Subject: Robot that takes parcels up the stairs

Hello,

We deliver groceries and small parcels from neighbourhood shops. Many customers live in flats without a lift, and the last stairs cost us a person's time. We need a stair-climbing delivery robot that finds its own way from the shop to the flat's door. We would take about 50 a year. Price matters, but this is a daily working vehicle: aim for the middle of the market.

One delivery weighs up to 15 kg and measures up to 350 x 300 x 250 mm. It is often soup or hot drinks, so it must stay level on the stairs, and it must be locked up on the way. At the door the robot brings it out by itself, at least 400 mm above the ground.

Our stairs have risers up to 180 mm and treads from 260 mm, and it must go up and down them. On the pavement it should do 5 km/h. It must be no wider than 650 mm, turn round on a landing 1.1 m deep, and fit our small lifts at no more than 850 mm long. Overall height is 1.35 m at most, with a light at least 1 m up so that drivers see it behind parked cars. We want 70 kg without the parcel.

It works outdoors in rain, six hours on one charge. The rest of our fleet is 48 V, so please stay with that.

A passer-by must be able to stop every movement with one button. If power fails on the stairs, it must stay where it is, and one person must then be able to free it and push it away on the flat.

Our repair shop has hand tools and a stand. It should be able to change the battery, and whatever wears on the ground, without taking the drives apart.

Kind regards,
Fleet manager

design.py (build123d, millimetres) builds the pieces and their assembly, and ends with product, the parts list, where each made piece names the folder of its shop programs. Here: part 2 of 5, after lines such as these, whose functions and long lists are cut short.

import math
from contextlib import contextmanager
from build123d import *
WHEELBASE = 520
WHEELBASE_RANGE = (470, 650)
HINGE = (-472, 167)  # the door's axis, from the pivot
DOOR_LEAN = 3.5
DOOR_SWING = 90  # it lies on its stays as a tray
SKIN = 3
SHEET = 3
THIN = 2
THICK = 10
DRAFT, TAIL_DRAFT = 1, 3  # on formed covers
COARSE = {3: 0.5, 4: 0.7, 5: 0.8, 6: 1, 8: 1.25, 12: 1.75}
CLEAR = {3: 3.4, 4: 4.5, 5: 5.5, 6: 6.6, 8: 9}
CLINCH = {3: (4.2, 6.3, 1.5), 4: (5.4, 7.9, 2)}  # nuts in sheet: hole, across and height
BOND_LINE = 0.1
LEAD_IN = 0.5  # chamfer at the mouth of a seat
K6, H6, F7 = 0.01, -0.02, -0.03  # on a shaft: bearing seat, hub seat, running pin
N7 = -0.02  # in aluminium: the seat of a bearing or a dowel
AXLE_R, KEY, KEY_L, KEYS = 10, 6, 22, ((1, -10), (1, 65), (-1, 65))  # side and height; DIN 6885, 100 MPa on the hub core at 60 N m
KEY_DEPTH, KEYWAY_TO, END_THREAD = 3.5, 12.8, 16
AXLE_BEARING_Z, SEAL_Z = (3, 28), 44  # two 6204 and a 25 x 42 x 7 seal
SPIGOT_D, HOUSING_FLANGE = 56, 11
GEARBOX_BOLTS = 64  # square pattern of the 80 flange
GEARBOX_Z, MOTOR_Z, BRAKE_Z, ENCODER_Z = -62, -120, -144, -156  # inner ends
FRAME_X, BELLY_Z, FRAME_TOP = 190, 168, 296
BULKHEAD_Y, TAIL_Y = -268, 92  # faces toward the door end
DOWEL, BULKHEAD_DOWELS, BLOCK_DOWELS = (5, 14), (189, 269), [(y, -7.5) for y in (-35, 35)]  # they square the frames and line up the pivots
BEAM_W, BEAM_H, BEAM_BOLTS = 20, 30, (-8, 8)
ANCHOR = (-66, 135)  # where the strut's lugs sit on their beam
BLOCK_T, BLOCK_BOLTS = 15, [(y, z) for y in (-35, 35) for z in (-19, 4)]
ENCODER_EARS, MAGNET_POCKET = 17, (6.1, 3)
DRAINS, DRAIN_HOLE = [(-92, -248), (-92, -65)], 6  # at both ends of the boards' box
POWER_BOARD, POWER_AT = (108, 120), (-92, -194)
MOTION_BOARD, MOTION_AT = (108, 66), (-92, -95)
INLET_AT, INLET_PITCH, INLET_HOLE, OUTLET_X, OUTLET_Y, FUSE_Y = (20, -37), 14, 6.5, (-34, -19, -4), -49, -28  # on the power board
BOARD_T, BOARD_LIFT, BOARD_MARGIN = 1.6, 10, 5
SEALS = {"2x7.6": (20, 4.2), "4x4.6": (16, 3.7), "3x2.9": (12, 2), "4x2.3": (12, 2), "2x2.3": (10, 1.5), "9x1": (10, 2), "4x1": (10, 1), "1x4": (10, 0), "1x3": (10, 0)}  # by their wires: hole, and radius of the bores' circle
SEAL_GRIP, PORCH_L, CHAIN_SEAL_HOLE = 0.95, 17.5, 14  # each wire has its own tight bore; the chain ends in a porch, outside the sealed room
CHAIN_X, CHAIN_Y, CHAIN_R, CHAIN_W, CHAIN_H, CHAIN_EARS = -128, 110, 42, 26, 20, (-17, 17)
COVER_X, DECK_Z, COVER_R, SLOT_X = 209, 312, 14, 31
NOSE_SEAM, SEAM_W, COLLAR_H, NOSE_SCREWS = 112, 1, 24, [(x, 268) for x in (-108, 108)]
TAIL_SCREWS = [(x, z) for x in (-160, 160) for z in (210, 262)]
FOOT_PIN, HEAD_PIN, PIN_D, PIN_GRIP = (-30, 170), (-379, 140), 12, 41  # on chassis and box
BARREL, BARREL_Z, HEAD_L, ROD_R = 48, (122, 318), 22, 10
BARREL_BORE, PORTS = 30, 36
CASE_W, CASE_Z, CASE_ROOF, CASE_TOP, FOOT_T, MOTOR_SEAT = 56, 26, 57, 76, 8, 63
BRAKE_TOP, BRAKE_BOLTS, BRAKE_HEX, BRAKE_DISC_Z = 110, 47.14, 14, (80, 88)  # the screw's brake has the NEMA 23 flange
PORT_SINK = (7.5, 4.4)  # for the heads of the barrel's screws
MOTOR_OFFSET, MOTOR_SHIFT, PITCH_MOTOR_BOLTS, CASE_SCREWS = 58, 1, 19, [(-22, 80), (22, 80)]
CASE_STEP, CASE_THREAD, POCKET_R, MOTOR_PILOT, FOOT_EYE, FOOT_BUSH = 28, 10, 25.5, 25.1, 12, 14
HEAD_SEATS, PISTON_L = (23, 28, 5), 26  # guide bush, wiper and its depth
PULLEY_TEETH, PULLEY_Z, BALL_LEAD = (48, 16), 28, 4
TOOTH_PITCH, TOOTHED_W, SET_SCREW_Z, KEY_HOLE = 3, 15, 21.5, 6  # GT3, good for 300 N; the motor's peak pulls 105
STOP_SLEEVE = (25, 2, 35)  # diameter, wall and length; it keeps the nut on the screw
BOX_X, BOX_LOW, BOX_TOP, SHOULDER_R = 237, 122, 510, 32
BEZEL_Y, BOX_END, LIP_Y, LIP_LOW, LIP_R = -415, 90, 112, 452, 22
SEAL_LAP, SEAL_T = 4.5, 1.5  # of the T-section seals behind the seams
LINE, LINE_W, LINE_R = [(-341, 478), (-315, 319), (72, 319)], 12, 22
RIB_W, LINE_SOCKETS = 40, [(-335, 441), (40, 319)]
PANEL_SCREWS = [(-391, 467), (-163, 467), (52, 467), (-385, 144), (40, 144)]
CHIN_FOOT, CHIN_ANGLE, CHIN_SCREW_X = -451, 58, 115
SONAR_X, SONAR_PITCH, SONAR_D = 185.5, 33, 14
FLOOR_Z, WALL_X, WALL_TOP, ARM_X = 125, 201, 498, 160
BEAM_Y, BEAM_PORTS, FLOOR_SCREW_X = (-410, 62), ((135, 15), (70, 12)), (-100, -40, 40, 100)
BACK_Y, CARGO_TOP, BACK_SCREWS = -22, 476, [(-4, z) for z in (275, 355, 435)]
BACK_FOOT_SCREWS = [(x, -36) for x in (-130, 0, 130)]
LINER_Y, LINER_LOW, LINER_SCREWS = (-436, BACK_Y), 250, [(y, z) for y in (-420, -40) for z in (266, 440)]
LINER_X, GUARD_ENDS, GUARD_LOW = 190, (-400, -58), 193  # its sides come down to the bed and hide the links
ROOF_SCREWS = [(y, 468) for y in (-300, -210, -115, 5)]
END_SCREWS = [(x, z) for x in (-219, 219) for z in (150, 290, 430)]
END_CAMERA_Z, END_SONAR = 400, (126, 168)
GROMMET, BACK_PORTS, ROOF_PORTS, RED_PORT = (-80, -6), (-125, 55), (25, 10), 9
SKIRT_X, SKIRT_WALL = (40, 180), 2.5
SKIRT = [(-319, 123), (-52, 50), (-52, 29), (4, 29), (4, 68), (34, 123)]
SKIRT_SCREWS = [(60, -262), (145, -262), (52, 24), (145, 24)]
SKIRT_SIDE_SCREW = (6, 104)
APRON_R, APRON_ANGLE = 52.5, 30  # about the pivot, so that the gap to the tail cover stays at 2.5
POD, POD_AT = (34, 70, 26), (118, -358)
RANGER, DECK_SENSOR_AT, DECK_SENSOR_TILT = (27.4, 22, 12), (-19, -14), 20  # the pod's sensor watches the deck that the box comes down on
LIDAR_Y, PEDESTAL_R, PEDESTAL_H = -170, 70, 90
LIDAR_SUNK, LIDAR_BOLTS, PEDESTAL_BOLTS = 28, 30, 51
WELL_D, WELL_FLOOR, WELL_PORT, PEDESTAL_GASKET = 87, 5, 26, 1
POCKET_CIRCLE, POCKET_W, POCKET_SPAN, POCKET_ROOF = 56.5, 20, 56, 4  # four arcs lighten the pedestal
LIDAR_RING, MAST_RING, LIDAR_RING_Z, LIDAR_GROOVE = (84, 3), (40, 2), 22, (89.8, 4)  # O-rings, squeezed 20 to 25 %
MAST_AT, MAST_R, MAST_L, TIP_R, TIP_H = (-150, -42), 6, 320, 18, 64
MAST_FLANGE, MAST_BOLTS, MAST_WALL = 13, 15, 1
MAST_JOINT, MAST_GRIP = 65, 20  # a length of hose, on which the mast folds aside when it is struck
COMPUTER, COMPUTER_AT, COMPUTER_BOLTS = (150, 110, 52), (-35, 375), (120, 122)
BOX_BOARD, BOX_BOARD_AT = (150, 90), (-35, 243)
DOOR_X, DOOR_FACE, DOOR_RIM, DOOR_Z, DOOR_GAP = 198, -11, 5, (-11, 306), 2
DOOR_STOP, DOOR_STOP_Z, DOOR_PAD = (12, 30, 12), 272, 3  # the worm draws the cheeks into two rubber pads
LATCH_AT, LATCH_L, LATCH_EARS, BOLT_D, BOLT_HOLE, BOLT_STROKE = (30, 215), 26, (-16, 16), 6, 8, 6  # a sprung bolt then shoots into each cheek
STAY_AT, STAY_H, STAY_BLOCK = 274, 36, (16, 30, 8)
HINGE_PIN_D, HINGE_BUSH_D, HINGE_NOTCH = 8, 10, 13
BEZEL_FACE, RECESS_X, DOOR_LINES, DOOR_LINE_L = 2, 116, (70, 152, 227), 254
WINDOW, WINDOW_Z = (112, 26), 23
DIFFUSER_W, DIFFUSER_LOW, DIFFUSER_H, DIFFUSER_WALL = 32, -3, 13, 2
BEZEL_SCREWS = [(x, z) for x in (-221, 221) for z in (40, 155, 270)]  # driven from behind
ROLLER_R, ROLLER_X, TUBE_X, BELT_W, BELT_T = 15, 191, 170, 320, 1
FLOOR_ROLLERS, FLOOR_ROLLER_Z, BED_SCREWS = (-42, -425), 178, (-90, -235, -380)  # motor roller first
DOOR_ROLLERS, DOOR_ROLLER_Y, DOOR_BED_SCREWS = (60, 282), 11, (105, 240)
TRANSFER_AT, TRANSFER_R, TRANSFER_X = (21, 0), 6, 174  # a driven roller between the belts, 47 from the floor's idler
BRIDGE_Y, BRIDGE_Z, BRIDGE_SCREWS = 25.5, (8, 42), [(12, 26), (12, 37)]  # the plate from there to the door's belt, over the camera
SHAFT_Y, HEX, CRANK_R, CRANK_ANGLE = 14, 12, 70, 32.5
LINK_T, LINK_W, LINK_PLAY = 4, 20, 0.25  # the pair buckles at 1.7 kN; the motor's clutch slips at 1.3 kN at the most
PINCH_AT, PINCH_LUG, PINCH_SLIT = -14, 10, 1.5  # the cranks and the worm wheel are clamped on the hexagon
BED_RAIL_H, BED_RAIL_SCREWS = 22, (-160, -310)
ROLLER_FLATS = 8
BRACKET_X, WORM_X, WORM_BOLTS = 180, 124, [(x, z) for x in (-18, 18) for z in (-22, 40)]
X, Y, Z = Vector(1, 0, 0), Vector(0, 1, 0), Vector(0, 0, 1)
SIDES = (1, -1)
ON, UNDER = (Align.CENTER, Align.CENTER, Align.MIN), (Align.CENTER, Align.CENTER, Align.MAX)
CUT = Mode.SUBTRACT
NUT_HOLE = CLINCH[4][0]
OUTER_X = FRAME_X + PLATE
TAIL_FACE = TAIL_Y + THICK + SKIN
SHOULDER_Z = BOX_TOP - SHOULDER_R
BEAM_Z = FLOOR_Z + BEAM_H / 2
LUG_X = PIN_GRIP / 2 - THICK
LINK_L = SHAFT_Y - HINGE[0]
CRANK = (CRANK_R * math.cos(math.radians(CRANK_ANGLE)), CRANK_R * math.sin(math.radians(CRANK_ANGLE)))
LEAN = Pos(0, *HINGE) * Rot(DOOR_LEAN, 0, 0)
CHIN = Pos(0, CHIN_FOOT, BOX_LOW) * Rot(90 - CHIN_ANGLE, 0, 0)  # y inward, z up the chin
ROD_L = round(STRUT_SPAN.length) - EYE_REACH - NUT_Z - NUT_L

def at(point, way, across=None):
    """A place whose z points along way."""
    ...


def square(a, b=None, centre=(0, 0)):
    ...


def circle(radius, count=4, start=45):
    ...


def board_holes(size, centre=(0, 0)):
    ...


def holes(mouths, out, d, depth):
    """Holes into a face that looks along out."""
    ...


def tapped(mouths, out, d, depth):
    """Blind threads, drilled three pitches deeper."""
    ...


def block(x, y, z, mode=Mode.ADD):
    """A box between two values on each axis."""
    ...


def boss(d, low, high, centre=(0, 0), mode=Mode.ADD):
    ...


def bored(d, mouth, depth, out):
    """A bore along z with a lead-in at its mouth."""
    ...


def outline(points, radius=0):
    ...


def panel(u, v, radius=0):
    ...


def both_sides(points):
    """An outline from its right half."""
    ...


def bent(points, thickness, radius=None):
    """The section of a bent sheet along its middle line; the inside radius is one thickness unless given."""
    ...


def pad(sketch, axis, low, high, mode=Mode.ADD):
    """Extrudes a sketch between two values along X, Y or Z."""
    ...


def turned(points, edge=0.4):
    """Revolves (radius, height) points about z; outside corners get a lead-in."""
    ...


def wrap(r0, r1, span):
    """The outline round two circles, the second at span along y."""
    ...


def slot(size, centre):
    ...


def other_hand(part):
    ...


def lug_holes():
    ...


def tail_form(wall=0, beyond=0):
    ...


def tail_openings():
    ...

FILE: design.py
def make_tail_cover():
    above, sides, behind = tail_openings()
    with BuildPart() as cover:
        add(tail_form())
        add(tail_form(SKIN, 1), mode=CUT)
        split(bisect_by=Plane.XY.offset(BELLY_Z - SKIN))
        pad(above[0], Z, FRAME_TOP, DECK_Z + 1, CUT)
        pad(sides[0], X, -BOX_X, BOX_X, CUT)
        holes([(x, TAIL_FACE, z) for x, z in TAIL_SCREWS], Y, CLEAR[4], SKIN)
        pad(behind[0], Y, TAIL_Y, TAIL_FACE, CUT)
    return cover.part


# ---- Strut and pivots
KEY_HOLES = [(CASE_W / 2, y, PULLEY_Z + SET_SCREW_Z) for y in (0, MOTOR_OFFSET)]  # a key reaches the pulleys' set screws through them


def case_outline():
    return panel((-CASE_W / 2, CASE_W / 2), (-CASE_W / 2, MOTOR_OFFSET + CASE_W / 2), 5)


def case_pocket():
    return wrap(POCKET_R, POCKET_R, MOTOR_OFFSET)


def motor_slot(width, spot=(0, 0)):
    """The motor is drawn along these to tension the belt."""
    return Pos(spot[0], MOTOR_OFFSET + spot[1] - MOTOR_SHIFT) * wrap(width / 2, width / 2, 2 * MOTOR_SHIFT)


def foot_eye():
    return panel((0.5 - LUG_X, LUG_X - 0.5), (-13, 13), 2)


def make_strut_foot():
    with BuildPart() as foot:
        pad(case_outline(), Z, CASE_Z - FOOT_T, CASE_Z)
        pad(foot_eye(), Z, -FOOT_EYE, CASE_Z - FOOT_T)
        holes([(LUG_X, 0, 0)], X, FOOT_BUSH, 2 * LUG_X)
        holes([(*p, CASE_Z) for p in square(BRAKE_BOLTS) + CASE_SCREWS], Z, CLEAR[4], FOOT_T)
    return foot.part


def make_belt_case():
    top, (_, _, seat, deep) = CASE_TOP, BEARINGS["3201"]
    with BuildPart() as case:
        pad(case_outline(), Z, CASE_Z, top)
        block((-CASE_W, CASE_W), (CASE_STEP, 2 * MOTOR_OFFSET), (MOTOR_SEAT, top), CUT)
        pad(case_pocket(), Z, CASE_Z, CASE_ROOF, CUT)
        bored(seat + N7, top, deep, Z)
        boss(seat - 5, CASE_ROOF, top, mode=CUT)
        pad(motor_slot(MOTOR_PILOT), Z, CASE_ROOF, top, CUT)
        holes([(*p, top) for p in square(BRAKE_BOLTS)], Z, CLEAR[4], top - CASE_Z)
        holes(KEY_HOLES, X, KEY_HOLE, CASE_W / 2)
        for spot in circle(PITCH_MOTOR_BOLTS):
            pad(motor_slot(5, spot), Z, CASE_ROOF, MOTOR_SEAT, CUT)
        tapped([(*p, CASE_Z) for p in CASE_SCREWS], -Z, 4, CASE_THREAD)
    return case.part


def flange_outline():
    return panel((-CASE_W / 2, CASE_W / 2), (-CASE_W / 2, CASE_W / 2), 5)


def make_barrel_flange():
    high = BARREL_Z[0] - BRAKE_TOP
    with BuildPart() as flange:
        pad(flange_outline(), Z, 0, high)
        boss(BARREL_BORE, 0, high, mode=CUT)
        holes([(*p, 0) for p in square(PORTS)], -Z, CLEAR[4], high)
        holes([(*p, 0) for p in square(PORTS)], -Z, *PORT_SINK)
        holes([(*p, 0) for p in square(BRAKE_BOLTS)], -Z, 4, high)
    return flange.part


def barrel_section():
    with BuildSketch() as section:
        RectangleRounded(BARREL, BARREL, 4)
        Circle(BARREL_BORE / 2, mode=CUT)
        with Locations(*square(PORTS)):
            Circle((4 - COARSE[4]) / 2, mode=CUT)
        with PolarLocations(BARREL / 2, 4):
            with Locations((0, -8), (0, 8)):
                Rectangle(9, 5, mode=CUT)  # sensor grooves
    return section.sketch


def make_strut_barrel():
    with BuildPart() as barrel:
        pad(barrel_section(), Z, *BARREL_Z)
        for z, out in zip(BARREL_Z, (-Z, Z)):
            holes([(*p, z) for p in square(PORTS)], out, 4, 15)
    return barrel.part


def head_outline():
    return panel((-BARREL / 2, BARREL / 2), (-BARREL / 2, BARREL / 2), 4)


def make_strut_head():
    with BuildPart() as head:
        pad(head_outline(), Z, 0, HEAD_L)
        bored(HEAD_SEATS[0], 0, HEAD_L, -Z)
        bored(HEAD_SEATS[1], HEAD_L, HEAD_SEATS[2], Z)
        holes([(*p, HEAD_L) for p in square(PORTS)], Z, CLEAR[4], HEAD_L)
    return head.part


ROD_BORE, ROD_THREAD, EYE_THREAD = (17, 84), (22, 1.5, 14), 28  # the bore's flat floor lands on the screw's tip as the lower stop


def make_strut_rod():
    piston, rod, (bore, deep), (thread, pitch, long) = BARREL_BORE / 2 - 0.3, ROD_R + F7 / 2, ROD_BORE, ROD_THREAD
    with BuildPart() as part:
        turned([(0, 0), (piston, 0), (piston, PISTON_L), (rod, PISTON_L), (rod, ROD_L), (0, ROD_L)], 0.6)
        boss(bore, 0, deep, mode=CUT)
        boss(thread - pitch, 0, long + 3 * pitch, mode=CUT)
        boss(thread, 0, long, mode=CUT)
        tapped([(0, 0, ROD_L)], Z, 12, EYE_THREAD)
    return part.part


def make_stop_sleeve():
    d, wall, length = STOP_SLEEVE
    return make_ring(d - 2 * wall, d, length)


PIN_GROOVE = (PIN_GRIP + 0.3, 1.2, 9)  # start, width and diameter, for DIN 6799


def make_strut_pin():
    r, (start, width, groove) = (PIN_D + F7) / 2, PIN_GROOVE
    with BuildPart() as pin:
        turned([(0, -3), (8, -3), (8, 0), (r, 0), (r, PIN_GRIP + 5), (0, PIN_GRIP + 5)], 0.6)
        boss(2 * PIN_D, start, start + width, mode=CUT)
        boss(groove, start, start + width)
    return pin.part


def make_foot_lug():
    back, mid = ANCHOR[0] + BEAM_W / 2 - FOOT_PIN[0], ANCHOR[1] - FOOT_PIN[1]
    with BuildPart() as lug:
        pad(outline([(back, mid - BEAM_H / 2), (-4, mid - BEAM_H / 2), (14, -20), (14, 6), (6, 14), (-6, 14), (-14, 6), (-14, -6), (back, mid + BEAM_H / 2)], 2), X, 0, THICK)
        holes([(THICK, 0, 0)], X, PIN_D, THICK)
        tapped([(THICK / 2, back, mid + z) for z in BEAM_BOLTS], -Y, 5, 12)
    return lug.part


def make_head_lug():
    back = BEAM_Y[0] + BEAM_W / 2 - HEAD_PIN[0]
    with BuildPart() as lug:
        pad(outline([(back, -14), (7, -14), (14, -7), (14, 7), (7, 14), (back, 14)], 2), X, 0, THICK)
        holes([(THICK, 0, 0)], X, PIN_D, THICK)
        tapped([(THICK / 2, back, z) for z in BEAM_BOLTS], -Y, 5, 11.5)
    return lug.part


def block_outline():
    return outline(both_sides([(44, -27), (44, 12), (25, 12), (11, 26.5)]), 7)


def make_pivot_block():
    _, _, seat, deep = BEARINGS["6004"]
    with BuildPart() as part:
        pad(block_outline(), Z, 0, BLOCK_T)
        bored(seat + N7, 0, deep, -Z)
        boss(seat - 6, 0, BLOCK_T, mode=CUT)
        holes([(*p, BLOCK_T) for p in BLOCK_BOLTS], Z, 6, BLOCK_T)
        holes([(*p, BLOCK_T) for p in BLOCK_DOWELS], Z, DOWEL[0] + N7, BLOCK_T)
    return part.part


PIVOT_COLLAR = FRAME_X - BLOCK_T - ARM_X - THICK
PIVOT_END = PIVOT_COLLAR + BLOCK_T - 1


def make_pivot_pin():
    seat, journal = 10 + H6 / 2, 10 + K6 / 2
    with BuildPart() as pin:
        turned([(0, 0.5 - THICK), (seat, 0.5 - THICK), (seat, 0), (13, 0), (13, PIVOT_COLLAR), (journal, PIVOT_COLLAR), (journal, PIVOT_END), (0, PIVOT_END)], 0.6)
        tapped([(0, 0, 0.5 - THICK)], -Z, 8, END_THREAD)
        holes([(0, 0, PIVOT_END)], Z, *MAGNET_POCKET)
    return pin.part


# ---- Box frame
def make_pivot_arm():
    start, end, top = BEAM_Y[0] + BEAM_W / 2, BEAM_Y[1] - BEAM_W / 2, FLOOR_Z + BEAM_H
    with BuildPart() as arm:
        pad(outline([(start, top), (start, FLOOR_Z), (-180, FLOOR_Z), (-180, 116), (-44, 54), (-21, -9), (-9, -21), (9, -21), (21, -9), (21, 9), (-2, 27), (-2, 70),
                     (16, 116), (16, FLOOR_Z), (end, FLOOR_Z), (end, top)], 2), X, 0, THICK)
        pad(outline([(-150, 130), (-32, 72), (-10, 130)], 8), X, 0, THICK, CUT)
        holes([(THICK, 0, 0)], X, 20, THICK)
        holes([(THICK, *SKIRT_SIDE_SCREW)], X, 4, THICK)
        tapped([(THICK / 2, start, BEAM_Z + z) for z in BEAM_BOLTS], -Y, 5, 13)
        tapped([(THICK / 2, end, BEAM_Z + z) for z in BEAM_BOLTS], Y, 5, 13)
    return arm.part


def make_box_beam():
    with BuildPart() as beam:
        Box(2 * WALL_X, BEAM_W, BEAM_H)
        for s in SIDES:
            tapped([(s * WALL_X, 0, z) for z in BEAM_BOLTS], X * s, 5, 10.5)
        lug_holes()
        holes([(s * (x + THICK / 2), -BEAM_W / 2, z) for s in SIDES for x in (ARM_X, BRACKET_X) for z in BEAM_BOLTS], -Y, CLEAR[5], BEAM_W)
        for x, d in BEAM_PORTS:  # cable ways
            holes([(s * x, -BEAM_W / 2, 0) for s in SIDES], -Y, d, BEAM_W)
        tapped([(x, 0, -BEAM_H / 2) for x in FLOOR_SCREW_X], -Z, 4, 8)
    return beam.part


POD_SCREWS = [(POD_AT[0], POD_AT[1] + y) for y in (2, 26)]
CHIN_UP = 19  # of screws and sensors, along the chin


def make_box_floor():
    low, half = FLOOR_Z - THIN, BOX_X - SKIN - 0.5
    foot, tip = ((CHIN * Pos(0, SKIN + THIN / 2, z)).position for z in (0, CHIN_UP + 8))
    knee = foot.Y - (low + THIN / 2 - foot.Z) / math.tan(math.radians(CHIN_ANGLE))
    with BuildPart() as floor:
        pad(outline(both_sides([(half - 2, -438), (half, BEZEL_Y + 5), (half, BOX_END - SKIN - 0.5)]), 2), Z, low, FLOOR_Z)
        pad(bent([(-430, low + THIN / 2), (knee, low + THIN / 2), (tip.Y, tip.Z)], THIN), X, -CHIN_SCREW_X - 12, CHIN_SCREW_X + 12)
        with Locations(*(CHIN * at((s * CHIN_SCREW_X, SKIN, CHIN_UP), -Y) for s in SIDES)):
            Cylinder(CLINCH[3][0] / 2, THIN, align=UNDER, mode=CUT)
        pad(panel((-14, 14), (-398, -305), 6), Z, low, FLOOR_Z, CUT)  # for the strut's rod
        for s in SIDES:
            pad(panel((s * (ARM_X - 0.5), s * (ARM_X + THICK + 0.5)), (-184, 23), 1), Z, low, FLOOR_Z, CUT)
        holes([(x, y, FLOOR_Z) for x in FLOOR_SCREW_X for y in BEAM_Y] + [(*p, FLOOR_Z) for p in BACK_FOOT_SCREWS], Z, CLEAR[4], THIN)
        holes([(s * x, y, FLOOR_Z) for s in SIDES for x, y in SKIRT_SCREWS] + [(*p, FLOOR_Z) for p in POD_SCREWS], Z, CLEAR[3], THIN)
        holes([(*GROMMET, FLOOR_Z)], Z, 20, THIN)
        holes([(POD_AT[0], POD_AT[1] - 16, FLOOR_Z)], Z, 14, THIN)
    return floor.part


LINK_PINS = [(y + CRANK[0], HINGE[1] + CRANK[1]) for y in (HINGE[0], SHAFT_Y)]
BOX_BEAM_BOLTS = [(y, BEAM_Z + z) for y in BEAM_Y for z in BEAM_BOLTS]
CHEEK_EDGE = DOOR_ROLLER_Y + ROLLER_R
DOOR_STOP_Y = CHEEK_EDGE + DOOR_PAD + DOOR_STOP[0] / 2
DOOR_STOP_SCREWS = [tuple((LEAN * Pos(0, DOOR_STOP_Y, DOOR_STOP_Z + z)).position)[1:] for z in BEAM_BOLTS]
LATCH_HOLE, *LATCH_SCREWS = [tuple((LEAN * Pos(0, LATCH_AT[0], LATCH_AT[1] + z)).position)[1:] for z in (0, *LATCH_EARS)]
STAY = (HINGE[0] + CRANK_R * math.cos(math.radians(CRANK_ANGLE + DOOR_SWING)) + STAY_AT - STAY_BLOCK[1] / 2, HINGE[1] + CRANK_R + LINK_W / 2 + 2 + STAY_BLOCK[0] / 2)
STAY_SCREWS = [(STAY[0] + y, STAY[1]) for y in BEAM_BOLTS]


def make_box_wall_right():
    mid, outer, face, end = SHEET / 2, WALL_X + SHEET, BEZEL_FACE + SKIN, BOX_END - SKIN
    edge = [(LEAN * Pos(0, face + 10, z)).position for z in (0, WALL_TOP - HINGE[1])]
    with BuildPart() as wall:
        pad(outline([(-434, FLOOR_Z), (end - 10, FLOOR_Z), (end - 10, WALL_TOP), (edge[1].Y, WALL_TOP), (edge[0].Y, edge[0].Z), (-434, 160)], 3), X, WALL_X, outer)
        pad(bent([(WALL_X + mid, end - 20), (WALL_X + mid, end - mid), (229, end - mid)], SHEET), Z, FLOOR_Z + 10, LIP_LOW - 6)
        extrude(LEAN * Pos(0, 0, 24) * bent([(WALL_X + mid, face + 20), (WALL_X + mid, face + mid), (228, face + mid)], SHEET), 262, dir=Plane(LEAN).z_dir)
        for upper, lower in (((-400, -250), (-385, -275)), ((-225, -60), (-210, -60))):
            pad(panel(upper, (335, 448), 12), X, WALL_X, outer, CUT)
            pad(panel(lower, (205, 303), 12), X, WALL_X, outer, CUT)
        pad(panel((18, 58), (230, 303), 12), X, WALL_X, outer, CUT)
        pad(panel((18, 58), (335, 448), 12), X, WALL_X, outer, CUT)
        pad(slot((9.5, CLEAR[5]), (FLOOR_ROLLERS[1], FLOOR_ROLLER_Z)), X, WALL_X, outer, CUT)  # the idler is drawn along it to tension the belt
        holes([(outer, *p) for p in BOX_BEAM_BOLTS + STAY_SCREWS + [(FLOOR_ROLLERS[0], FLOOR_ROLLER_Z)]], X, CLEAR[5], SHEET)
        holes([(outer, *p) for p in BACK_SCREWS + DOOR_STOP_SCREWS + LATCH_SCREWS + LINER_SCREWS + [(y, FLOOR_ROLLER_Z) for y in BED_SCREWS + BED_RAIL_SCREWS]], X, CLEAR[4], SHEET)
        holes([(outer, *p) for p in PANEL_SCREWS + ROOF_SCREWS], X, NUT_HOLE, SHEET)
        holes([(outer, SHAFT_Y, HINGE[1])], X, 12, SHEET)
        holes([(outer, *LATCH_HOLE)], X, 2 * BOLT_D, SHEET)
        holes([(outer, *LINK_PINS[1])], X, 15, SHEET)  # for the driver
        with Locations(*(LEAN * at((x, face, z), -Y) for x, z in BEZEL_SCREWS)):
            Cylinder(CLEAR[4] / 2, SHEET, align=UNDER, mode=CUT)
        holes([(x, end, z) for x, z in END_SCREWS], Y, NUT_HOLE, SHEET)
    return wall.part


def make_box_wall_left():
    return other_hand(make_box_wall_right())


def make_cargo_back():
    mid, rear = SHEET / 2, BACK_Y + SHEET
    with BuildPart() as back:
        pad(outline(both_sides([(ARM_X - 3, FLOOR_Z + 10), (ARM_X - 3, 190), (180, 190), (180, LINER_LOW + 10)])), Y, BACK_Y, rear)
        pad(bent([(mid - WALL_X, 6), (mid - WALL_X, BACK_Y + mid), (WALL_X - mid, BACK_Y + mid), (WALL_X - mid, 6)], SHEET), Z, LINER_LOW + 4, CARGO_TOP - 20)
        block((-WALL_X + 10, WALL_X - 10), (BACK_Y, rear), (CARGO_TOP - 20, CARGO_TOP))
        pad(bent([(BACK_Y - 24, FLOOR_Z + mid), (BACK_Y + mid, FLOOR_Z + mid), (BACK_Y + mid, FLOOR_Z + 12)], SHEET), X, 3 - ARM_X, ARM_X - 3)
        for x in BACK_PORTS:
            pad(slot((40, 16), (x, BEAM_Z + 7)), Y, BACK_Y, rear, CUT)  # cable ways
        holes([(WALL_X, *p) for p in BACK_SCREWS], X, NUT_HOLE, 2 * WALL_X)
        holes([(*p, FLOOR_Z) for p in BACK_FOOT_SCREWS], -Z, NUT_HOLE, SHEET)
        holes([(WORM_X + x, rear, HINGE[1] + z) for x, z in WORM_BOLTS], Y, CLEAR[5], SHEET)
        holes([(x, rear, z) for x, z in square(*COMPUTER_BOLTS, COMPUTER_AT)], Y, NUT_HOLE, SHEET)
        holes([(x, rear, z) for x, z in board_holes(BOX_BOARD, BOX_BOARD_AT)], Y, CLEAR[3], SHEET)
    return back.part


PEDESTAL_SCREWS = [(x, LIDAR_Y + y) for x, y in circle(PEDESTAL_BOLTS)]
MAST_SCREWS = [(MAST_AT[0] + x, MAST_AT[1] + y) for x, y in circle(MAST_BOLTS, 3, 30)]


def roof_holes(top):
    holes([(*p, top) for p in PEDESTAL_SCREWS + MAST_SCREWS], Z, CLEAR[4], SKIN)
    holes([(0, LIDAR_Y + 25, top)], Z, ROOF_PORTS[0], SKIN)
    holes([(*MAST_AT, top)], Z, ROOF_PORTS[1], SKIN)


def make_roof_plate():
    top, x = BOX_TOP - SKIN, WALL_X + SHEET + THIN / 2
    with BuildPart() as plate:
        pad(panel((-WALL_X + 3, WALL_X - 3), (BEZEL_Y + SEAL_LAP + 2, 70), 4), Z, top - THIN, top)
        for first, last in (ROOF_SCREWS[:2], ROOF_SCREWS[2:]):
            pad(bent([(-x, first[1] - 9), (-x, top - THIN / 2), (x, top - THIN / 2), (x, first[1] - 9)], THIN), Y, first[0] - 15, last[0] + 15)
        for window in (((-170, 170), (-315, -250)), ((85, 170), (-225, 40)), ((-170, -85), (-225, -85)), ((-110, -35), (-90, 40))):
            pad(panel(*window, 12), Z, top - THIN, top, CUT)
        holes([(BOX_X, *p) for p in ROOF_SCREWS], X, CLEAR[4], 2 * BOX_X)
        roof_holes(top)
    return plate.part


def make_cargo_liner():
    x, top = LINER_X + THIN / 2, CARGO_TOP + THIN / 2
    with BuildPart() as liner:
        pad(bent([(-x, LINER_LOW), (-x, top), (x, top), (x, LINER_LOW)], THIN, 24), Y, *LINER_Y)
        for s in SIDES:
            block((s * LINER_X, s * (LINER_X + THIN)), GUARD_ENDS, (GUARD_LOW, LINER_LOW))
    return liner.part


def make_bed_rail():
    motor, idler = FLOOR_ROLLERS
    with BuildPart() as rail:  # fills the gap between wall and bed
        pad(panel((idler - 14, motor + 8), (-BED_RAIL_H / 2, BED_RAIL_H / 2), 9), X, 0, THICK)
        pad(slot((11.5, 7.5), (idler, 0)), X, 0, THICK, CUT)
        holes([(THICK, motor, 0)], X, CLEAR[5], THICK)
        holes([(THICK, y, 0) for y in BED_SCREWS], X, CLEAR[4], THICK)
        holes([(THICK, y, 0) for y in BED_RAIL_SCREWS], X, 4, THICK)
    return rail.part


# ---- Box skin
def line_on_side(width):
    (y0, z0), (y1, z1) = LINE[:2]
    return bent([(y0 + (y0 - y1) / 10, z0 + (z0 - z1) / 10), *LINE[1:]], width, LINE_R + (LINE_W - width) / 2)


def over_roof(thickness):
    """A section from shoulder to shoulder, outward from the skin's inner face."""
    with BuildSketch() as section:
        for grow, mode in ((thickness - SKIN, Mode.ADD), (-SKIN, CUT)):
            add(panel((-BOX_X - grow, BOX_X + grow), (BOX_LOW, BOX_TOP + grow), SHOULDER_R - 2 + grow), mode=mode)
        add(panel((-2 * BOX_X, 2 * BOX_X), (SHOULDER_Z, 2 * BOX_TOP)), mode=Mode.INTERSECT)
    return section.sketch


def make_side_panel():
    with BuildPart() as side:
        pad(panel((BEZEL_Y + SEAM_W, BOX_END), (BOX_LOW, SHOULDER_Z - SEAM_W), 3), X, 0, SKIN)
        pad(line_on_side(LINE_W + 0.4), X, 0, SKIN, CUT)
        holes([(SKIN, *p) for p in PANEL_SCREWS], X, CLEAR[4], SKIN)
    return side.part


def make_panel_rib_right():
    inner, fold = BOX_X - 2 * SKIN, LINE[2][1] + RIB_W / 2 + 2 * SKIN
    with BuildPart() as rib:  # bonded behind the light line's slot, it joins the panel's halves and backs them against the wall
        pad(line_on_side(RIB_W), X, inner, inner + SKIN)
        split(bisect_by=Plane.XY.offset(SHOULDER_Z - SEAL_LAP - 2), keep=Keep.BOTTOM)
        pad(bent([(inner + SKIN / 2, LINE[2][1]), (inner + SKIN / 2, fold), (WALL_X + SHEET + 1, fold)], SKIN), Y, -280, -20)
        holes([(inner, *p) for p in LINE_SOCKETS], -X, LINE_W - 2, SKIN)
    return rib.part


def make_panel_rib_left():
    return other_hand(make_panel_rib_right())


def make_roof_strip():
    with BuildPart() as strip:
        pad(over_roof(SKIN), Y, BEZEL_Y + SEAM_W, LINE[0][0] - LINE_W / 2 - BOND_LINE)
    return strip.part


def roof_form(wall=0, beyond=0):
    low = LIP_LOW - beyond
    grow = (SHOULDER_Z - low) * math.tan(math.radians(DRAFT)) - wall
    with BuildPart() as form:
        extrude(Plane.XY.offset(low) * panel((-BOX_X - grow, BOX_X + grow), (LINE[0][0] - 30 - grow, LIP_Y + grow)), BOX_TOP - wall - low, taper=DRAFT)
        fillet(form.edges().filter_by(Axis.Y).group_by(Axis.Z)[-1], SHOULDER_R - 2 - wall)
        fillet([e for e in form.edges() if e.bounding_box().size.Y < 10 and e.center().Z > low + 1], LIP_R - wall)
    return form.part


def roof_opening():
    return panel((LINE[0][0] - 10, BOX_END + 0.5), (LIP_LOW - 15, SHOULDER_Z), 3.5)

def make_roof():
    with BuildPart() as roof:
        add(roof_form())
        add(roof_form(SKIN, 1), mode=CUT)
        split(bisect_by=Plane.XZ.offset(-LINE[0][0] - LINE_W / 2 - BOND_LINE), keep=Keep.BOTTOM)
        pad(roof_opening(), X, -2 * BOX_X, 2 * BOX_X, CUT)
        roof_holes(BOX_TOP)
        holes([(*p, BOX_TOP) for p in PEDESTAL_SCREWS], Z, ROOF_PORTS[1], SKIN)  # the pedestal's standoffs pass down to the roof plate
    return roof.part


def make_end_panel():
    half = BOX_X - SKIN - 0.5
    with BuildPart() as end:
        pad(panel((-half, half), (BOX_LOW, CARGO_TOP), 2), Y, -SKIN, 0)
        pad(slot(WINDOW, (0, END_CAMERA_Z)), Y, -SKIN, 0, CUT)
        for k in range(4):  # air comes in here and leaves under the roof's lip
            pad(slot((120, 4), (0, 166 + 10 * k)), Y, -SKIN, 0, CUT)
        holes([(s * END_SONAR[0] + k * SONAR_PITCH / 2, 0, END_SONAR[1]) for s in SIDES for k in SIDES], Y, SONAR_D + 0.5, SKIN)
        holes([(x, 0, z) for x, z in END_SCREWS], Y, CLEAR[4], SKIN)
    return end.part


def bezel_form(wall=0, beyond=0):
    grow = beyond * math.tan(math.radians(2 * DRAFT)) - wall
    with BuildPart() as form:
        rim = panel((-BOX_X - grow, BOX_X + grow), (BOX_LOW - 40 - grow, BOX_TOP + grow), SHOULDER_R - 2 + grow)
        extrude(Plane.XZ.offset(-BEZEL_Y - beyond) * rim, 100 + beyond, taper=2 * DRAFT)
        split(bisect_by=Plane(LEAN * at((0, BEZEL_FACE + wall, 0), Y)))
        split(bisect_by=Plane(CHIN * at((0, wall, 0), Y)))
        fillet([e for e in form.edges() if e.bounding_box().max.Y < BEZEL_Y - 1], 4.5 - wall)
    return form.part


def door_opening():
    return panel((-DOOR_X - DOOR_GAP, DOOR_X + DOOR_GAP), (DOOR_Z[0] - 2 * DOOR_GAP, DOOR_Z[1] + DOOR_GAP), 6)


RED_LEAD = (-210, 12)  # where the red strip's lead passes the bezel


def make_bezel():
    with BuildPart() as bezel:
        add(bezel_form())
        add(bezel_form(SKIN, 1), mode=CUT)
        split(bisect_by=Plane.XY.offset(BOX_LOW))
        extrude(LEAN * Plane.XZ.location * door_opening(), -12, mode=CUT)
        with Locations(*(LEAN * at((x, BEZEL_FACE, z), -Y) for x, z in BEZEL_SCREWS)):
            Hole(CLEAR[4] / 2, SKIN + 1)
        with Locations(LEAN * at((RED_LEAD[0], BEZEL_FACE, RED_LEAD[1]), -Y)):
            Hole(RED_PORT / 2, SKIN + 1)
        with Locations(*(CHIN * at((s * SONAR_X + k * SONAR_PITCH / 2, 0, CHIN_UP - 2), -Y) for s in SIDES for k in SIDES)):
            Hole(SONAR_D / 2 + 0.25, SKIN + 1)
        with Locations(*(CHIN * at((s * CHIN_SCREW_X, 0, CHIN_UP), -Y) for s in SIDES)):
            Hole(CLEAR[3] / 2, SKIN + 1)
    return bezel.part


def door_frame_band(inner, outer, low):
    """A band up both sides of the door and over it; inner and outer are taken from the door's opening."""
    x, z = DOOR_X + DOOR_GAP, DOOR_Z[1] + DOOR_GAP
    with BuildSketch() as band:
        add(panel((-x - outer, x + outer), (-100, z + outer), max(outer, 7 + inner)))
        add(panel((-x - inner, x + inner), (-200, z + inner), 6 + inner), mode=CUT)
        add(panel((-2 * x, 2 * x), (low, 2 * z)), mode=Mode.INTERSECT)
    return band.sketch


def diffuser_form(wall=0, beyond=0):
    grow = beyond * math.tan(math.radians(4 * DRAFT)) - wall
    band = door_frame_band(0.5 - grow, DIFFUSER_W + grow, DIFFUSER_LOW - grow).face()
    with BuildPart() as form:
        extrude(Pos(0, 0, -beyond) * band.fillet_2d(12 + grow, band.vertices().group_by(Axis.Y)[0]), DIFFUSER_H - wall + beyond, taper=4 * DRAFT)
        fillet(form.edges().group_by(Axis.Z)[-1], 9 - wall)
    return form.part


def make_red_diffuser():
    with BuildPart() as diffuser:
        add(diffuser_form())
        add(diffuser_form(DIFFUSER_WALL, 1), mode=CUT)
    return diffuser.part


def make_skirt_right():
    inner, outer = SKIRT_X
    top, low = SKIRT[0][1], SKIRT[2][1]
    room = [(y + k * SKIRT_WALL, z + j * SKIRT_WALL) for (y, z), (k, j) in zip(SKIRT, ((4, 0), (1, 0.8), (1, 0), (-1, 0), (-1, 0.3), (-1.2, 0)))]
    with BuildPart() as skirt:
        block(SKIRT_X, (SKIRT[0][0] + 6, SKIRT[-1][0]), (low, top))  # a land at the thin end
        pad(outline(room), X, inner, outer - SKIRT_WALL, CUT)
        for spot in SKIRT_SCREWS:
            boss(9, top - 34, top, spot)
        with Locations(at((ARM_X + THICK, *SKIRT_SIDE_SCREW), X)):
            Cylinder(5, outer - ARM_X - THICK, align=ON)
        pad(outline(SKIRT), X, inner, outer, Mode.INTERSECT)
        with BuildSketch() as apron:
            Circle(APRON_R)
            Circle(APRON_R - SKIRT_WALL, mode=CUT)
            add(outline([(0, 0), *circle(2 * APRON_R, 1, APRON_ANGLE), (0, 2 * APRON_R)]), mode=Mode.INTERSECT)
            split(bisect_by=Plane.YZ.offset(SKIRT[3][0] - SKIRT_WALL))
        pad(apron.sketch, X, inner, outer)
        holes([(outer, *SKIRT_SIDE_SCREW)], X, CLEAR[4], THICK)
        holes([(*p, top) for p in SKIRT_SCREWS], Z, 2.3, 9)
    return skirt.part


def make_skirt_left():
    return other_hand(make_skirt_right())


POD_SEAT = Pos(0, *DECK_SENSOR_AT) * Rot(DECK_SENSOR_TILT, 0, 0)


def make_sensor_pod():
    w, l, h = POD
    with BuildPart() as pod:
        Box(w, l, h, align=UNDER)
        fillet(pod.edges().filter_by(Axis.Z), 3)
        toe, heel = (tuple((POD_SEAT * Pos(0, y, -RANGER[2] / 2)).position)[1:] for y in (-RANGER[1] / 2, RANGER[1] / 2))
        pad(outline([(-l / 2, 0), (-l / 2, -h), (toe[0], -h), toe, heel, (heel[0], 3 - h), (l / 2 - 3, 3 - h), (l / 2 - 3, 0)]), X, 3 - w / 2, w / 2 - 3, CUT)
        for x, y in POD_SCREWS:
            boss(8, -h, 0, (0, y - POD_AT[1]))
            holes([(0, y - POD_AT[1], 0)], Z, 2.3, 10)
    return pod.part


WELL_Z = PEDESTAL_H - LIDAR_SUNK - WELL_FLOOR
POCKET_ARCS = [[circle(POCKET_CIRCLE, 1, 90 * k + j * POCKET_SPAN / 2)[0] for j in (-1, 0, 1)] for k in range(4)]


def pedestal_blank():
    seat, inner, well, port = PEDESTAL_H - LIDAR_SUNK, PEDESTAL_R - SKIN, WELL_D / 2, WELL_PORT / 2
    with BuildPart() as blank:
        turned([(inner, PEDESTAL_GASKET), (PEDESTAL_R, PEDESTAL_GASKET), (PEDESTAL_R, PEDESTAL_H), (well + LEAD_IN, PEDESTAL_H), (well, PEDESTAL_H - LEAD_IN), (well, seat), (port, seat), (port, WELL_Z), (inner, WELL_Z)], 0)
        fillet(blank.edges().filter_by(GeomType.CIRCLE).group_by(Axis.Z)[-1].sort_by(SortBy.RADIUS)[-1], 6)
    return blank.part


def make_lidar_pedestal():
    groove, wide = LIDAR_GROOVE
    ring = PEDESTAL_H - LIDAR_SUNK + LIDAR_RING_Z
    with BuildPart() as pedestal:  # the lidar's heat sink: it stands on paste, and 0.075 m2 shed its 18 W at 20 K over the air
        add(pedestal_blank())
        boss(groove, ring - wide / 2, ring + wide / 2, mode=CUT)
        with BuildSketch() as pockets:
            with BuildLine(mode=Mode.PRIVATE) as arc:
                ThreePointArc(*POCKET_ARCS[0])
            with PolarLocations(0, len(POCKET_ARCS)):
                SlotArc(arc.edges()[0], POCKET_W)
        pad(pockets.sketch, Z, WELL_Z, PEDESTAL_H - POCKET_ROOF, CUT)
        tapped([(*p, WELL_Z) for p in circle(PEDESTAL_BOLTS)], -Z, 4, 8)
        holes([(*p, WELL_Z) for p in circle(LIDAR_BOLTS)], -Z, CLEAR[3], WELL_FLOOR)
    return pedestal.part


def make_mast_foot():
    top, seat, rebate = MAST_FLANGE + MAST_GRIP, MAST_RING[0] / 2, 0.75 * MAST_RING[1]
    with BuildPart() as foot:
        turned([(4, 0), (seat, 0), (seat, rebate), (24, rebate), (24, MAST_FLANGE), (MAST_R, MAST_FLANGE), (MAST_R, top), (4, top)])
        tapped([(*p, 0) for p in circle(MAST_BOLTS, 3, 30)], -Z, 4, 8)
    return foot.part


def make_mast():
    with BuildPart() as mast:
        boss(2 * MAST_R, 0, MAST_L)
        boss(2 * (MAST_R - MAST_WALL), 0, MAST_L, mode=CUT)
    return mast.part


TIP_SOCKET = 14


def make_mast_tip():
    with BuildPart() as tip:
        turned([(MAST_R + 0.1, 0), (9, 0), (TIP_R, 12), (TIP_R, TIP_H - 4), (TIP_R - 4, TIP_H), (0, TIP_H), (0, TIP_H - 2), (TIP_R - 5, TIP_H - 2), (TIP_R - 2, TIP_H - 5),
                (TIP_R - 2, TIP_SOCKET), (MAST_R + 0.1, TIP_SOCKET)], 0)
        holes([(12, 0, TIP_SOCKET)], Z, 3, TIP_SOCKET)  # drain
    return tip.part


# ---- Door, its linkage and the belts
def door_form(wall=0, beyond=0):
    grow = beyond * math.tan(math.radians(3 * DRAFT)) - wall
    with BuildPart() as form:
        rim = panel((-DOOR_X - grow, DOOR_X + grow), (DOOR_Z[0] - grow, DOOR_Z[1] + grow), 6 + grow)
        extrude(Plane.XZ.offset(-DOOR_RIM - beyond) * rim, DOOR_RIM - DOOR_FACE - wall + beyond, taper=3 * DRAFT)
        fillet(form.edges().group_by(Axis.Y)[0], 4.5 - wall)
    return form.part


def door_recesses():
    """Outline and depth of the recesses at the door's top and bottom edges, and of its three lines."""
    low, top = DOOR_Z
    return [(outline(both_sides([(RECESS_X - 4, top - 19), (RECESS_X + 6, top + 12)]), 4), 1.2), (outline(both_sides([(RECESS_X + 12, low - 12), (RECESS_X - 10, low + 17)]), 4), 1.2),
            *((slot((DOOR_LINE_L, 2), (0, z)), 0.6) for z in DOOR_LINES)]


def hinge_notches():
    return [panel((s * (BRACKET_X - 2), s * (BRACKET_X + THICK + 2)), (DOOR_FACE + SKIN + 1, DOOR_RIM + 8), 1.6) for s in SIDES]


def pin_notch():
    return wrap(HINGE_NOTCH / 2, HINGE_NOTCH / 2, 2 * DOOR_RIM).rotate(Axis.Z, -90)


def make_door_skin():
    with BuildPart() as skin:
        add(door_form())
        add(door_form(SKIN, 1), mode=CUT)
        for recess, depth in door_recesses():
            pad(recess, Y, DOOR_FACE - 1, DOOR_FACE + depth, CUT)
        pad(slot(WINDOW, (0, WINDOW_Z)), Y, DOOR_FACE - 1, 0, CUT)
        for notch in hinge_notches():
            pad(notch, Z, DOOR_Z[0] - 1, DOOR_Z[0] + 6, CUT)
        pad(pin_notch(), X, -BOX_X, BOX_X, CUT)  # the hinge pins go in from outside
    return skin.part


def make_door_cheek_right():
    back, edge, outer = DOOR_FACE + SKIN, CHEEK_EDGE, ROLLER_X + SHEET
    pin = circle(CRANK_R, 1, CRANK_ANGLE - DOOR_LEAN)[0]
    keeper = [(y, LATCH_AT[1] - z) for z, y in both_sides([(22, edge), (8, LATCH_AT[0] + 9)])]
    with BuildPart() as cheek:
        pad(outline([(-6.9, -6.9), (8, -6.9), (edge - 2, pin[1] - 9), (pin[0] + 9, pin[1] - 9), (pin[0] + 9, pin[1] + 8), (edge, 84), *keeper, (edge, 296), (1, 296), (1, 18), (-6.9, 8)], 5), X, ROLLER_X, outer)
        holes([(outer, *LATCH_AT)], X, BOLT_HOLE, SHEET)
        pad(bent([(ROLLER_X - 18, back + SHEET / 2), (ROLLER_X + SHEET / 2, back + SHEET / 2), (ROLLER_X + SHEET / 2, 5)], SHEET), Z, 80, 270)  # bonded to the skin
        pad(Rot(0, 0, 90) * slot((9.5, CLEAR[5]), (DOOR_ROLLERS[1], -DOOR_ROLLER_Y)), X, ROLLER_X, outer, CUT)
        holes([(outer, DOOR_ROLLER_Y, DOOR_ROLLERS[0])], X, CLEAR[5], SHEET)
        holes([(outer, DOOR_ROLLER_Y, z) for z in DOOR_BED_SCREWS], X, CLEAR[4], SHEET)
        holes([(outer, *p) for p in BRIDGE_SCREWS], X, CLEAR[3], SHEET)
        holes([(outer, 0, 0)], X, HINGE_BUSH_D, SHEET)
        holes([(outer, *pin)], X, 6, SHEET)  # the link's stud turns in it
    return cheek.part


def make_door_cheek_left():
    return other_hand(make_door_cheek_right())


def belt_bed(span, screws, drive):
    """The pan that a belt slides on; its rollers' axes lie at z = 0, and a tongue holds the flats of the motor roller at drive."""
    x, top, (first, last) = ROLLER_X - THIN / 2, ROLLER_R - 0.3 - THIN / 2, span
    with BuildPart() as bed:
        pad(bent([(-x, -9.5), (-x, top), (x, top), (x, -9.5)], THIN), Y, first + 6, last - 6)
        pad(bent([(first, -11), (first, top), (last, top), (last, -11)], THIN), X, 8 - ROLLER_X, ROLLER_X - 8)
        pad(panel(sorted((screws[0], drive + math.copysign(10, drive - first))), (-9.5, 9.5), 9), X, -ROLLER_X, THIN - ROLLER_X)
        block((-ROLLER_X, THIN - ROLLER_X), (drive - 6.3, drive + 6.3), (-ROLLER_FLATS / 2 - 0.2, ROLLER_FLATS / 2 + 0.2), CUT)
        holes([(ROLLER_X, y, 0) for y in screws], X, NUT_HOLE, 2 * ROLLER_X)
    return bed.part


def make_floor_bed():
    return belt_bed((FLOOR_ROLLERS[1] + 26, FLOOR_ROLLERS[0] - 21), BED_SCREWS, FLOOR_ROLLERS[0])


def make_door_bed():
    return belt_bed((DOOR_ROLLERS[0] + 21, DOOR_ROLLERS[1] - 21), DOOR_BED_SCREWS, DOOR_ROLLERS[0])


def make_transfer_plate():
    (near, far), top, side, ear = BRIDGE_Z, BRIDGE_Y - THIN / 2, ROLLER_X - THIN / 2, TRANSFER_X + THIN / 2
    with BuildPart() as plate:
        pad(bent(both_sides([(side, 5), (side, top)]), THIN), Z, 20.5, far)
        block((6 - ear, ear - 6), (BRIDGE_Y - THIN, BRIDGE_Y), (near, far))
        block((-162, 162), (0, BRIDGE_Y), (far - 5, far), CUT)
        pad(bent([(top, far - 8), (top, far - THIN / 2), (8, far - THIN / 2)], THIN), X, -160, 160)
        pad(bent(both_sides([(ear, 12), (ear, top)]), THIN), Z, near, 18)
        for x in (TRANSFER_X, -TRANSFER_X - THIN):
            pad(outline([(12, near), (12, 0), (17, -4.5), (23, -4.5), (BRIDGE_Y, -2), (BRIDGE_Y, near - 2), (20.5, near - 2), (20.5, near)]), X, x, x + THIN)
        holes([(ROLLER_X, *TRANSFER_AT)], X, CLEAR[3], 2 * ROLLER_X)
        holes([(ROLLER_X, *p) for p in BRIDGE_SCREWS], X, CLINCH[3][0], 2 * ROLLER_X)
    return plate.part


def make_nip_guard():
    with BuildPart() as guard:  # bonded in the door's top rim, 2 from the belt where it runs down
        pad(panel((3 - ROLLER_X, ROLLER_X - 3), (DOOR_FACE + 5 - DOOR_RIM, DOOR_ROLLER_Y - DOOR_RIM), 2), Z, -SKIN, 0)
    return guard.part


def make_door_stop():
    with BuildPart() as stop:
        Box(*DOOR_STOP, align=ON)
        holes([(0, y, DOOR_STOP[2]) for y in BEAM_BOLTS], Z, 4, DOOR_STOP[2])
    return stop.part


def make_stay_block():
    with BuildPart() as stay:
        Box(*STAY_BLOCK, align=ON)
        holes([(0, y, STAY_BLOCK[2]) for y in BEAM_BOLTS], Z, 5, STAY_BLOCK[2])
    return stay.part


def make_hinge_bracket():
    back, mid = BEAM_Y[0] - BEAM_W / 2 - HINGE[0], BEAM_Z - HINGE[1]
    with BuildPart() as bracket:  # a swan neck that the door's lower edge swings under
        with BuildSketch(Plane.YZ) as neck:
            add(outline([(back, mid - 14), (back, mid + 18), (32, 18), (18, 18), (-9, 3), (-3, -9), (17, 2), (34, -14), (34, mid - 14)]))
            fillet([v for v in neck.vertices() if v.Y > mid and v.X < back], 6.4)
        extrude(amount=THICK)
        holes([(THICK, 0, 0)], X, 6, THICK)
        tapped([(THICK / 2, back, mid + z) for z in BEAM_BOLTS], Y, 5, 12)
    return bracket.part


def make_door_shaft():
    with BuildPart() as shaft:
        with BuildSketch():
            RegularPolygon(HEX / 2, 6, major_radius=False)
        extrude(amount=WALL_X - 1.4, both=True)
        turned([(0, -WALL_X - 7), (5 + F7, -WALL_X - 7), (5 + F7, WALL_X + 7), (0, WALL_X + 7)])
    return shaft.part


def pinch(low):
    """A slit from the hexagon bore, with a screw across it."""
    hexagon(HEX, low, low + THICK, CUT)
    block((-PINCH_SLIT / 2, PINCH_SLIT / 2), (2 * PINCH_AT, 0), (low, low + THICK), CUT)
    for s, d in zip(SIDES, (CLEAR[5], 5)):
        holes([(s * PINCH_LUG, PINCH_AT, low + THICK / 2)], X * s, d, PINCH_LUG)


def pinch_lugs():
    return panel((-PINCH_LUG, PINCH_LUG), (PINCH_AT - 6, 0), 1)


def make_door_crank():
    with BuildPart() as crank:
        pad(wrap(13, 8, CRANK_R), Z, 0, THICK)
        pad(pinch_lugs(), Z, 0, THICK)
        pinch(0)
        holes([(0, CRANK_R, THICK)], Z, 6, THICK)
    return crank.part


def make_door_link():
    with BuildPart() as link:
        with BuildSketch() as blank:
            add(wrap(LINK_W / 2, LINK_W / 2, LINK_L))
            add(outline([(0, STAY_AT), (-STAY_H, STAY_AT), (-STAY_H, STAY_AT + 12), (0, STAY_AT + 12 + STAY_H)]))
            fillet(blank.vertices().filter_by_position(Axis.Y, STAY_AT - 1, LINK_L - 1), 2)
        extrude(amount=LINK_T)
        holes([(0, 0, LINK_T)], Z, 4, LINK_T)
        holes([(0, LINK_L, LINK_T)], Z, 8, LINK_T)
    return link.part


CAMERA = (124, 29, 26)
CAMERA_BOLTS = (-47.5, 47.5)


def make_camera_holder():
    half, depth = CAMERA[0] / 2 + 0.5, CAMERA[2]
    with BuildPart() as holder:  # a bridge over the camera, bonded behind its window
        pad(outline(both_sides([(half, -depth), (half, 0), (half + 20, 0), (half + 20, -3), (half + 3, -3), (half + 3, -depth - 3)]), 0.4), Y, -10, 10)
        holes([(x, 0, -depth) for x in CAMERA_BOLTS], Z, CLEAR[4], 3)
    return holder.part


def circuit_board(size):
    with BuildPart() as board:
        with BuildSketch():
            Rectangle(*size)
            with Locations(*board_holes(size)):
                Circle(1.6, mode=CUT)
        extrude(amount=BOARD_T)
    return board.part


def make_power_board():
    with BuildPart() as board:
        add(circuit_board(POWER_BOARD))
        holes([(INLET_AT[0], INLET_AT[1] + s * INLET_PITCH / 2, BOARD_T) for s in SIDES], Z, INLET_HOLE, BOARD_T)  # for the battery's wires
        holes([(x, FUSE_Y, BOARD_T) for x in OUTLET_X], Z, 2.4, BOARD_T)  # for the fuse holders' pegs
    return board.part


def make_motion_board():
    return circuit_board(MOTION_BOARD)


def make_box_board():
    return circuit_board(BOX_BOARD)


# ---- Standard parts
BUTTON_HEADS = {3: (5.7, 1.65, 2), 4: (7.6, 2.2, 2.5), 5: (9.5, 2.75, 3), 6: (10.5, 3.3, 4), 8: (14, 4.4, 5)}  # ISO 7380: across, high, key
CAP_HEADS = {3: (5.5, 3, 2.5), 4: (7, 4, 3), 5: (8.5, 5, 4)}  # ISO 4762
BEARINGS = {"6204": (20, 28.6, 47, 14), "6004": (20, 27, 42, 12), "6300": (10, 17.5, 35, 11), "3201": (12, 19, 32, 16)}  # bore, between the rings, outside, width


def hexagon(flats, low, high, mode=Mode.ADD):
    with BuildSketch() as sketch:
        RegularPolygon(flats / 2, 6, major_radius=False)
    pad(sketch.sketch, Z, low, high, mode)


def make_button_screw(d, length):
    across, high, key = BUTTON_HEADS[d]
    with BuildPart() as screw:
        turned([(0, -length), (d / 2, -length), (d / 2, 0), (across / 2, 0), (across / 2, high / 4), (across * 0.41, high * 0.65), (key * 0.65, high), (0, high)], 0)
        hexagon(key, high * 0.3, high, CUT)
    return screw.part


def make_cap_screw(d, length):
    across, high, key = CAP_HEADS[d]
    with BuildPart() as screw:
        boss(d, -length, 0)
        boss(across, 0, high)
        hexagon(key, high * 0.45, high, CUT)
    return screw.part


def make_tapping_screw():
    with BuildPart() as screw:
        turned([(0, -9.5), (0.3, -9.5), (1.45, -7.2), (1.45, 0), (2.75, 0), (2.75, 1.4), (1.8, 2.4), (0, 2.4)], 0)
    return screw.part


def make_set_screw():
    with BuildPart() as screw:
        boss(4, -5, 0)
        hexagon(2, -2, 0, CUT)
    return screw.part


def make_shoulder_screw(d, thread, shoulder, grip, head):
    """z = 0 is the face that the shoulder seats on."""
    top = grip + 2 * LINK_PLAY + head
    with BuildPart() as screw:
        boss(d, -thread, 0)
        boss(shoulder + 2 * F7, 0, top)
        boss(shoulder + 4, top - head, top)
        hexagon(d / 2, top - 2.2, top, CUT)
    return screw.part


def make_clinch_nut(d):
    hole, across, high = CLINCH[d]
    with BuildPart() as nut:
        boss(across, 0, high)
        boss(hole, -0.9, 0)
        boss(d, -0.9, high, mode=CUT)
    return nut.part


def make_stud_nut():
    with BuildPart() as nut:
        hexagon(7, 0, 3.2)
        boss(6.4, 0, 5)
        boss(4, 0, 5, mode=CUT)
    return nut.part


def make_bonding_nut(high):
    with BuildPart() as nut:
        hexagon(7, 0, high)
        boss(13, 0, 1)
        boss(4, 0, high, mode=CUT)
    return nut.part


def make_o_ring(bore, cord):
    with BuildPart() as ring:
        Torus((bore + cord) / 2, cord / 2)
    return ring.part


def make_ring(bore, outside, length, flange=0):
    """A washer, spacer, bush, seal, bearing ring or pin; a flange lies under z = 0."""
    with BuildPart() as ring:
        boss(outside, 0, length)
        if flange:
            boss(flange, -1, 0)
        if bore:
            boss(bore, -1, length, mode=CUT)
    return ring.part


def make_inner_ring(size):
    bore, between, _, width = BEARINGS[size]
    return make_ring(bore, between, width)


def make_outer_ring(size):
    _, between, outside, width = BEARINGS[size]
    return make_ring(between + 0.2, outside, width)


def make_nut(d, flats, high):
    with BuildPart() as nut:
        hexagon(flats, 0, high)
        boss(d, 0, high, mode=CUT)
    return nut.part


PANEL_GAP = BOX_X - SKIN - WALL_X - SHEET
COVER_GAP = COVER_X - SKIN - OUTER_X
NOSE_GAP = 7
PEDESTAL_GAP = WELL_Z + SKIN
LINER_GAP = WALL_X - LINER_X - THIN


def make_standoff(length, deep):
    with BuildPart() as standoff:
        hexagon(7, 0, length)
        boss(4, -6, 0)
        boss(4, length - deep, length, mode=CUT)
    return standoff.part


def make_key():
    with BuildPart() as key:
        with BuildSketch(Plane.YZ):
            SlotOverall(KEY_L, KEY, rotation=90)
        extrude(amount=KEY)
    return key.part


def make_e_clip():
    with BuildPart() as clip:
        boss(18.5, 0, 1.1)
        boss(9, 0, 1.1, mode=CUT)
        block((0, 10), (-3.8, 3.8), (0, 1.1), CUT)
    return clip.part


def make_grommet(bore, hole):
    r, rim = hole / 2, 1.25 * hole / 2
    with BuildPart() as grommet:
        turned([(bore / 2, -THIN - 2), (rim, -THIN - 2), (rim, -THIN), (r, -THIN), (r, 0), (rim, 0), (rim, 2), (bore / 2, 2)])
    return grommet.part


def sealing_grommet(hole, wires):
    """wires: the diameter and the place of each."""
    with BuildPart() as seal:
        add(make_grommet(0, hole))
        for d, spot in wires:
            holes([(*spot, 2)], Z, SEAL_GRIP * d, THIN + 4)
    return seal.part


def make_cable_seal(wires):
    (count, d), (hole, radius) = wires.split("x"), SEALS[wires]
    return sealing_grommet(hole, [(float(d), spot) for spot in circle(radius, int(count), 0)])


def make_chain_seal():
    return sealing_grommet(CHAIN_SEAL_HOLE, [(4, (0, -3.8)), *((4.6, (s * 2.5, 0)) for s in SIDES), *((1.4, (x, y)) for x in (-1.7, 0, 1.7) for y in (3.2, 4.9))])


def make_drain_valve():
    r = DRAIN_HOLE / 2
    with BuildPart() as valve:
        turned([(r - 1, -THIN - 0.5), (r + 1, -THIN - 0.5), (r + 1, -THIN), (r, -THIN), (r, 0), (r + 2, 0), (r + 2, 1.5), (r, 1.5), (1, 8), (0, 8), (r - 1, 1.5)], 0)
    return valve.part


TIE_H = 5


def make_tie_mount():
    with BuildPart() as mount:
        block((-6, 6), (-6, 6), (0, 1.5))
        block((-5, 5), (-2.5, 2.5), (0, TIE_H))
        block((-2.5, 2.5), (-3, 3), (1.5, TIE_H - 1.5), CUT)
    return mount.part


CLIP_BORE, CLIP_REACH = 9.2, 11


def make_cable_clip():
    with BuildPart() as clip:
        block((-5, 5), (-5, CLIP_REACH), (0, 2))
        with Locations((0, CLIP_REACH, CLIP_BORE / 2 + 1)):
            Cylinder(CLIP_BORE / 2 + 1, 10, rotation=(0, 90, 0))
            Cylinder(CLIP_BORE / 2, 10, rotation=(0, 90, 0), mode=CUT)
        boss(4.3, 0, 2, mode=CUT)
    return clip.part


# ---- Bought units
CHAIN_END = 8


def make_chain_anchor():
    half = CHAIN_W / 2
    with BuildPart() as anchor:
        block((-half, half), (-CHAIN_END, 18), (0, 1.5))
        block((-half - 8, half + 8), (-4, 4), (0, 1.5))
        for s in SIDES:
            block((s * (half - 1.5), s * half), (-CHAIN_END, 4), (0, CHAIN_H))
        add(Pos(0, 12, 0) * Rot(0, 0, 90) * make_tie_mount())
        holes([(x, 0, 1.5) for x in CHAIN_EARS], Z, CLEAR[3], 1.5)
    return anchor.part


def make_energy_chain():
    turn, end = (WHEELBASE - WHEELBASE_RANGE[1]) / 2 - CHAIN_END - 2, WHEELBASE + BULKHEAD_Y + THICK / 2 - CHAIN_Y - CHAIN_END
    with BuildLine() as path:
        Line((-CHAIN_END, 0), (turn, 0))
        ThreePointArc((turn, 0), (turn - CHAIN_R, CHAIN_R), (turn, 2 * CHAIN_R))
        Line((turn, 2 * CHAIN_R), (end, 2 * CHAIN_R))
    outside, inside, links = trace(path.line, CHAIN_H), trace(path.line, CHAIN_H - 3), round(path.wire().length / CHAIN_H)
    with BuildPart() as chain:
        pad(outside, X, -CHAIN_W / 2, CHAIN_W / 2)
        pad(inside, X, 1.5 - CHAIN_W / 2, CHAIN_W / 2 - 1.5, CUT)
        for k in range(1, links):
            spot, along = path.wire() @ (k / links), path.wire() % (k / links)
            with Locations(at((0, spot.X, spot.Y), Vector(0, along.X, along.Y))):
                Box(CHAIN_W - 3, CHAIN_H + 4, 9, mode=CUT)
    return chain.part


def make_wheel_gearbox():
    with BuildPart() as case:
        pad(panel((-40, 40), (-40, 40), 6), Z, -14, 0)
        boss(79, GEARBOX_Z, 0)
        boss(SPIGOT_D + 2 * F7, 0, AXLE_BEARING_Z[0] - 0.15)  # it traps the bearings, just short of the housing, so that the screws clamp the side plate
        boss(38, -14, AXLE_BEARING_Z[0], mode=CUT)
        boss(64, GEARBOX_Z + 5, -14, mode=CUT)
        boss(14, GEARBOX_Z, 0, mode=CUT)
        holes([(*p, 0) for p in square(GEARBOX_BOLTS)], Z, 6, 14)
    return case.part


def make_planet_carrier():
    with BuildPart() as carrier:
        boss(37.8, -15, 1)
        boss(63, GEARBOX_Z + 5.2, -14.2)
        boss(2 * AXLE_R, -24, 1, mode=CUT)
        block((0, KEYWAY_TO), (-KEY / 2, KEY / 2), (-24, 1), CUT)
        boss(10.6, GEARBOX_Z, -38, mode=CUT)
    return carrier.part


def motor_case(d, low, high, gap):
    boss(d, low, high)
    boss(d, low + 8, high - 8, mode=CUT)
    boss(d - 1.5, low + 8, high - 8)
    boss(gap, low + 7, high - 7, mode=CUT)


def make_wheel_stator():
    with BuildPart() as stator:
        motor_case(79, MOTOR_Z, GEARBOX_Z, 45)
        boss(10.1, MOTOR_Z, GEARBOX_Z, mode=CUT)
    return stator.part


def make_wheel_rotor():
    with BuildPart() as rotor:
        boss(10, ENCODER_Z + 4, -40)
        boss(44, MOTOR_Z + 7.2, GEARBOX_Z - 7.2)
        boss(56, MOTOR_Z - 8, MOTOR_Z - 3)  # brake disc
    return rotor.part
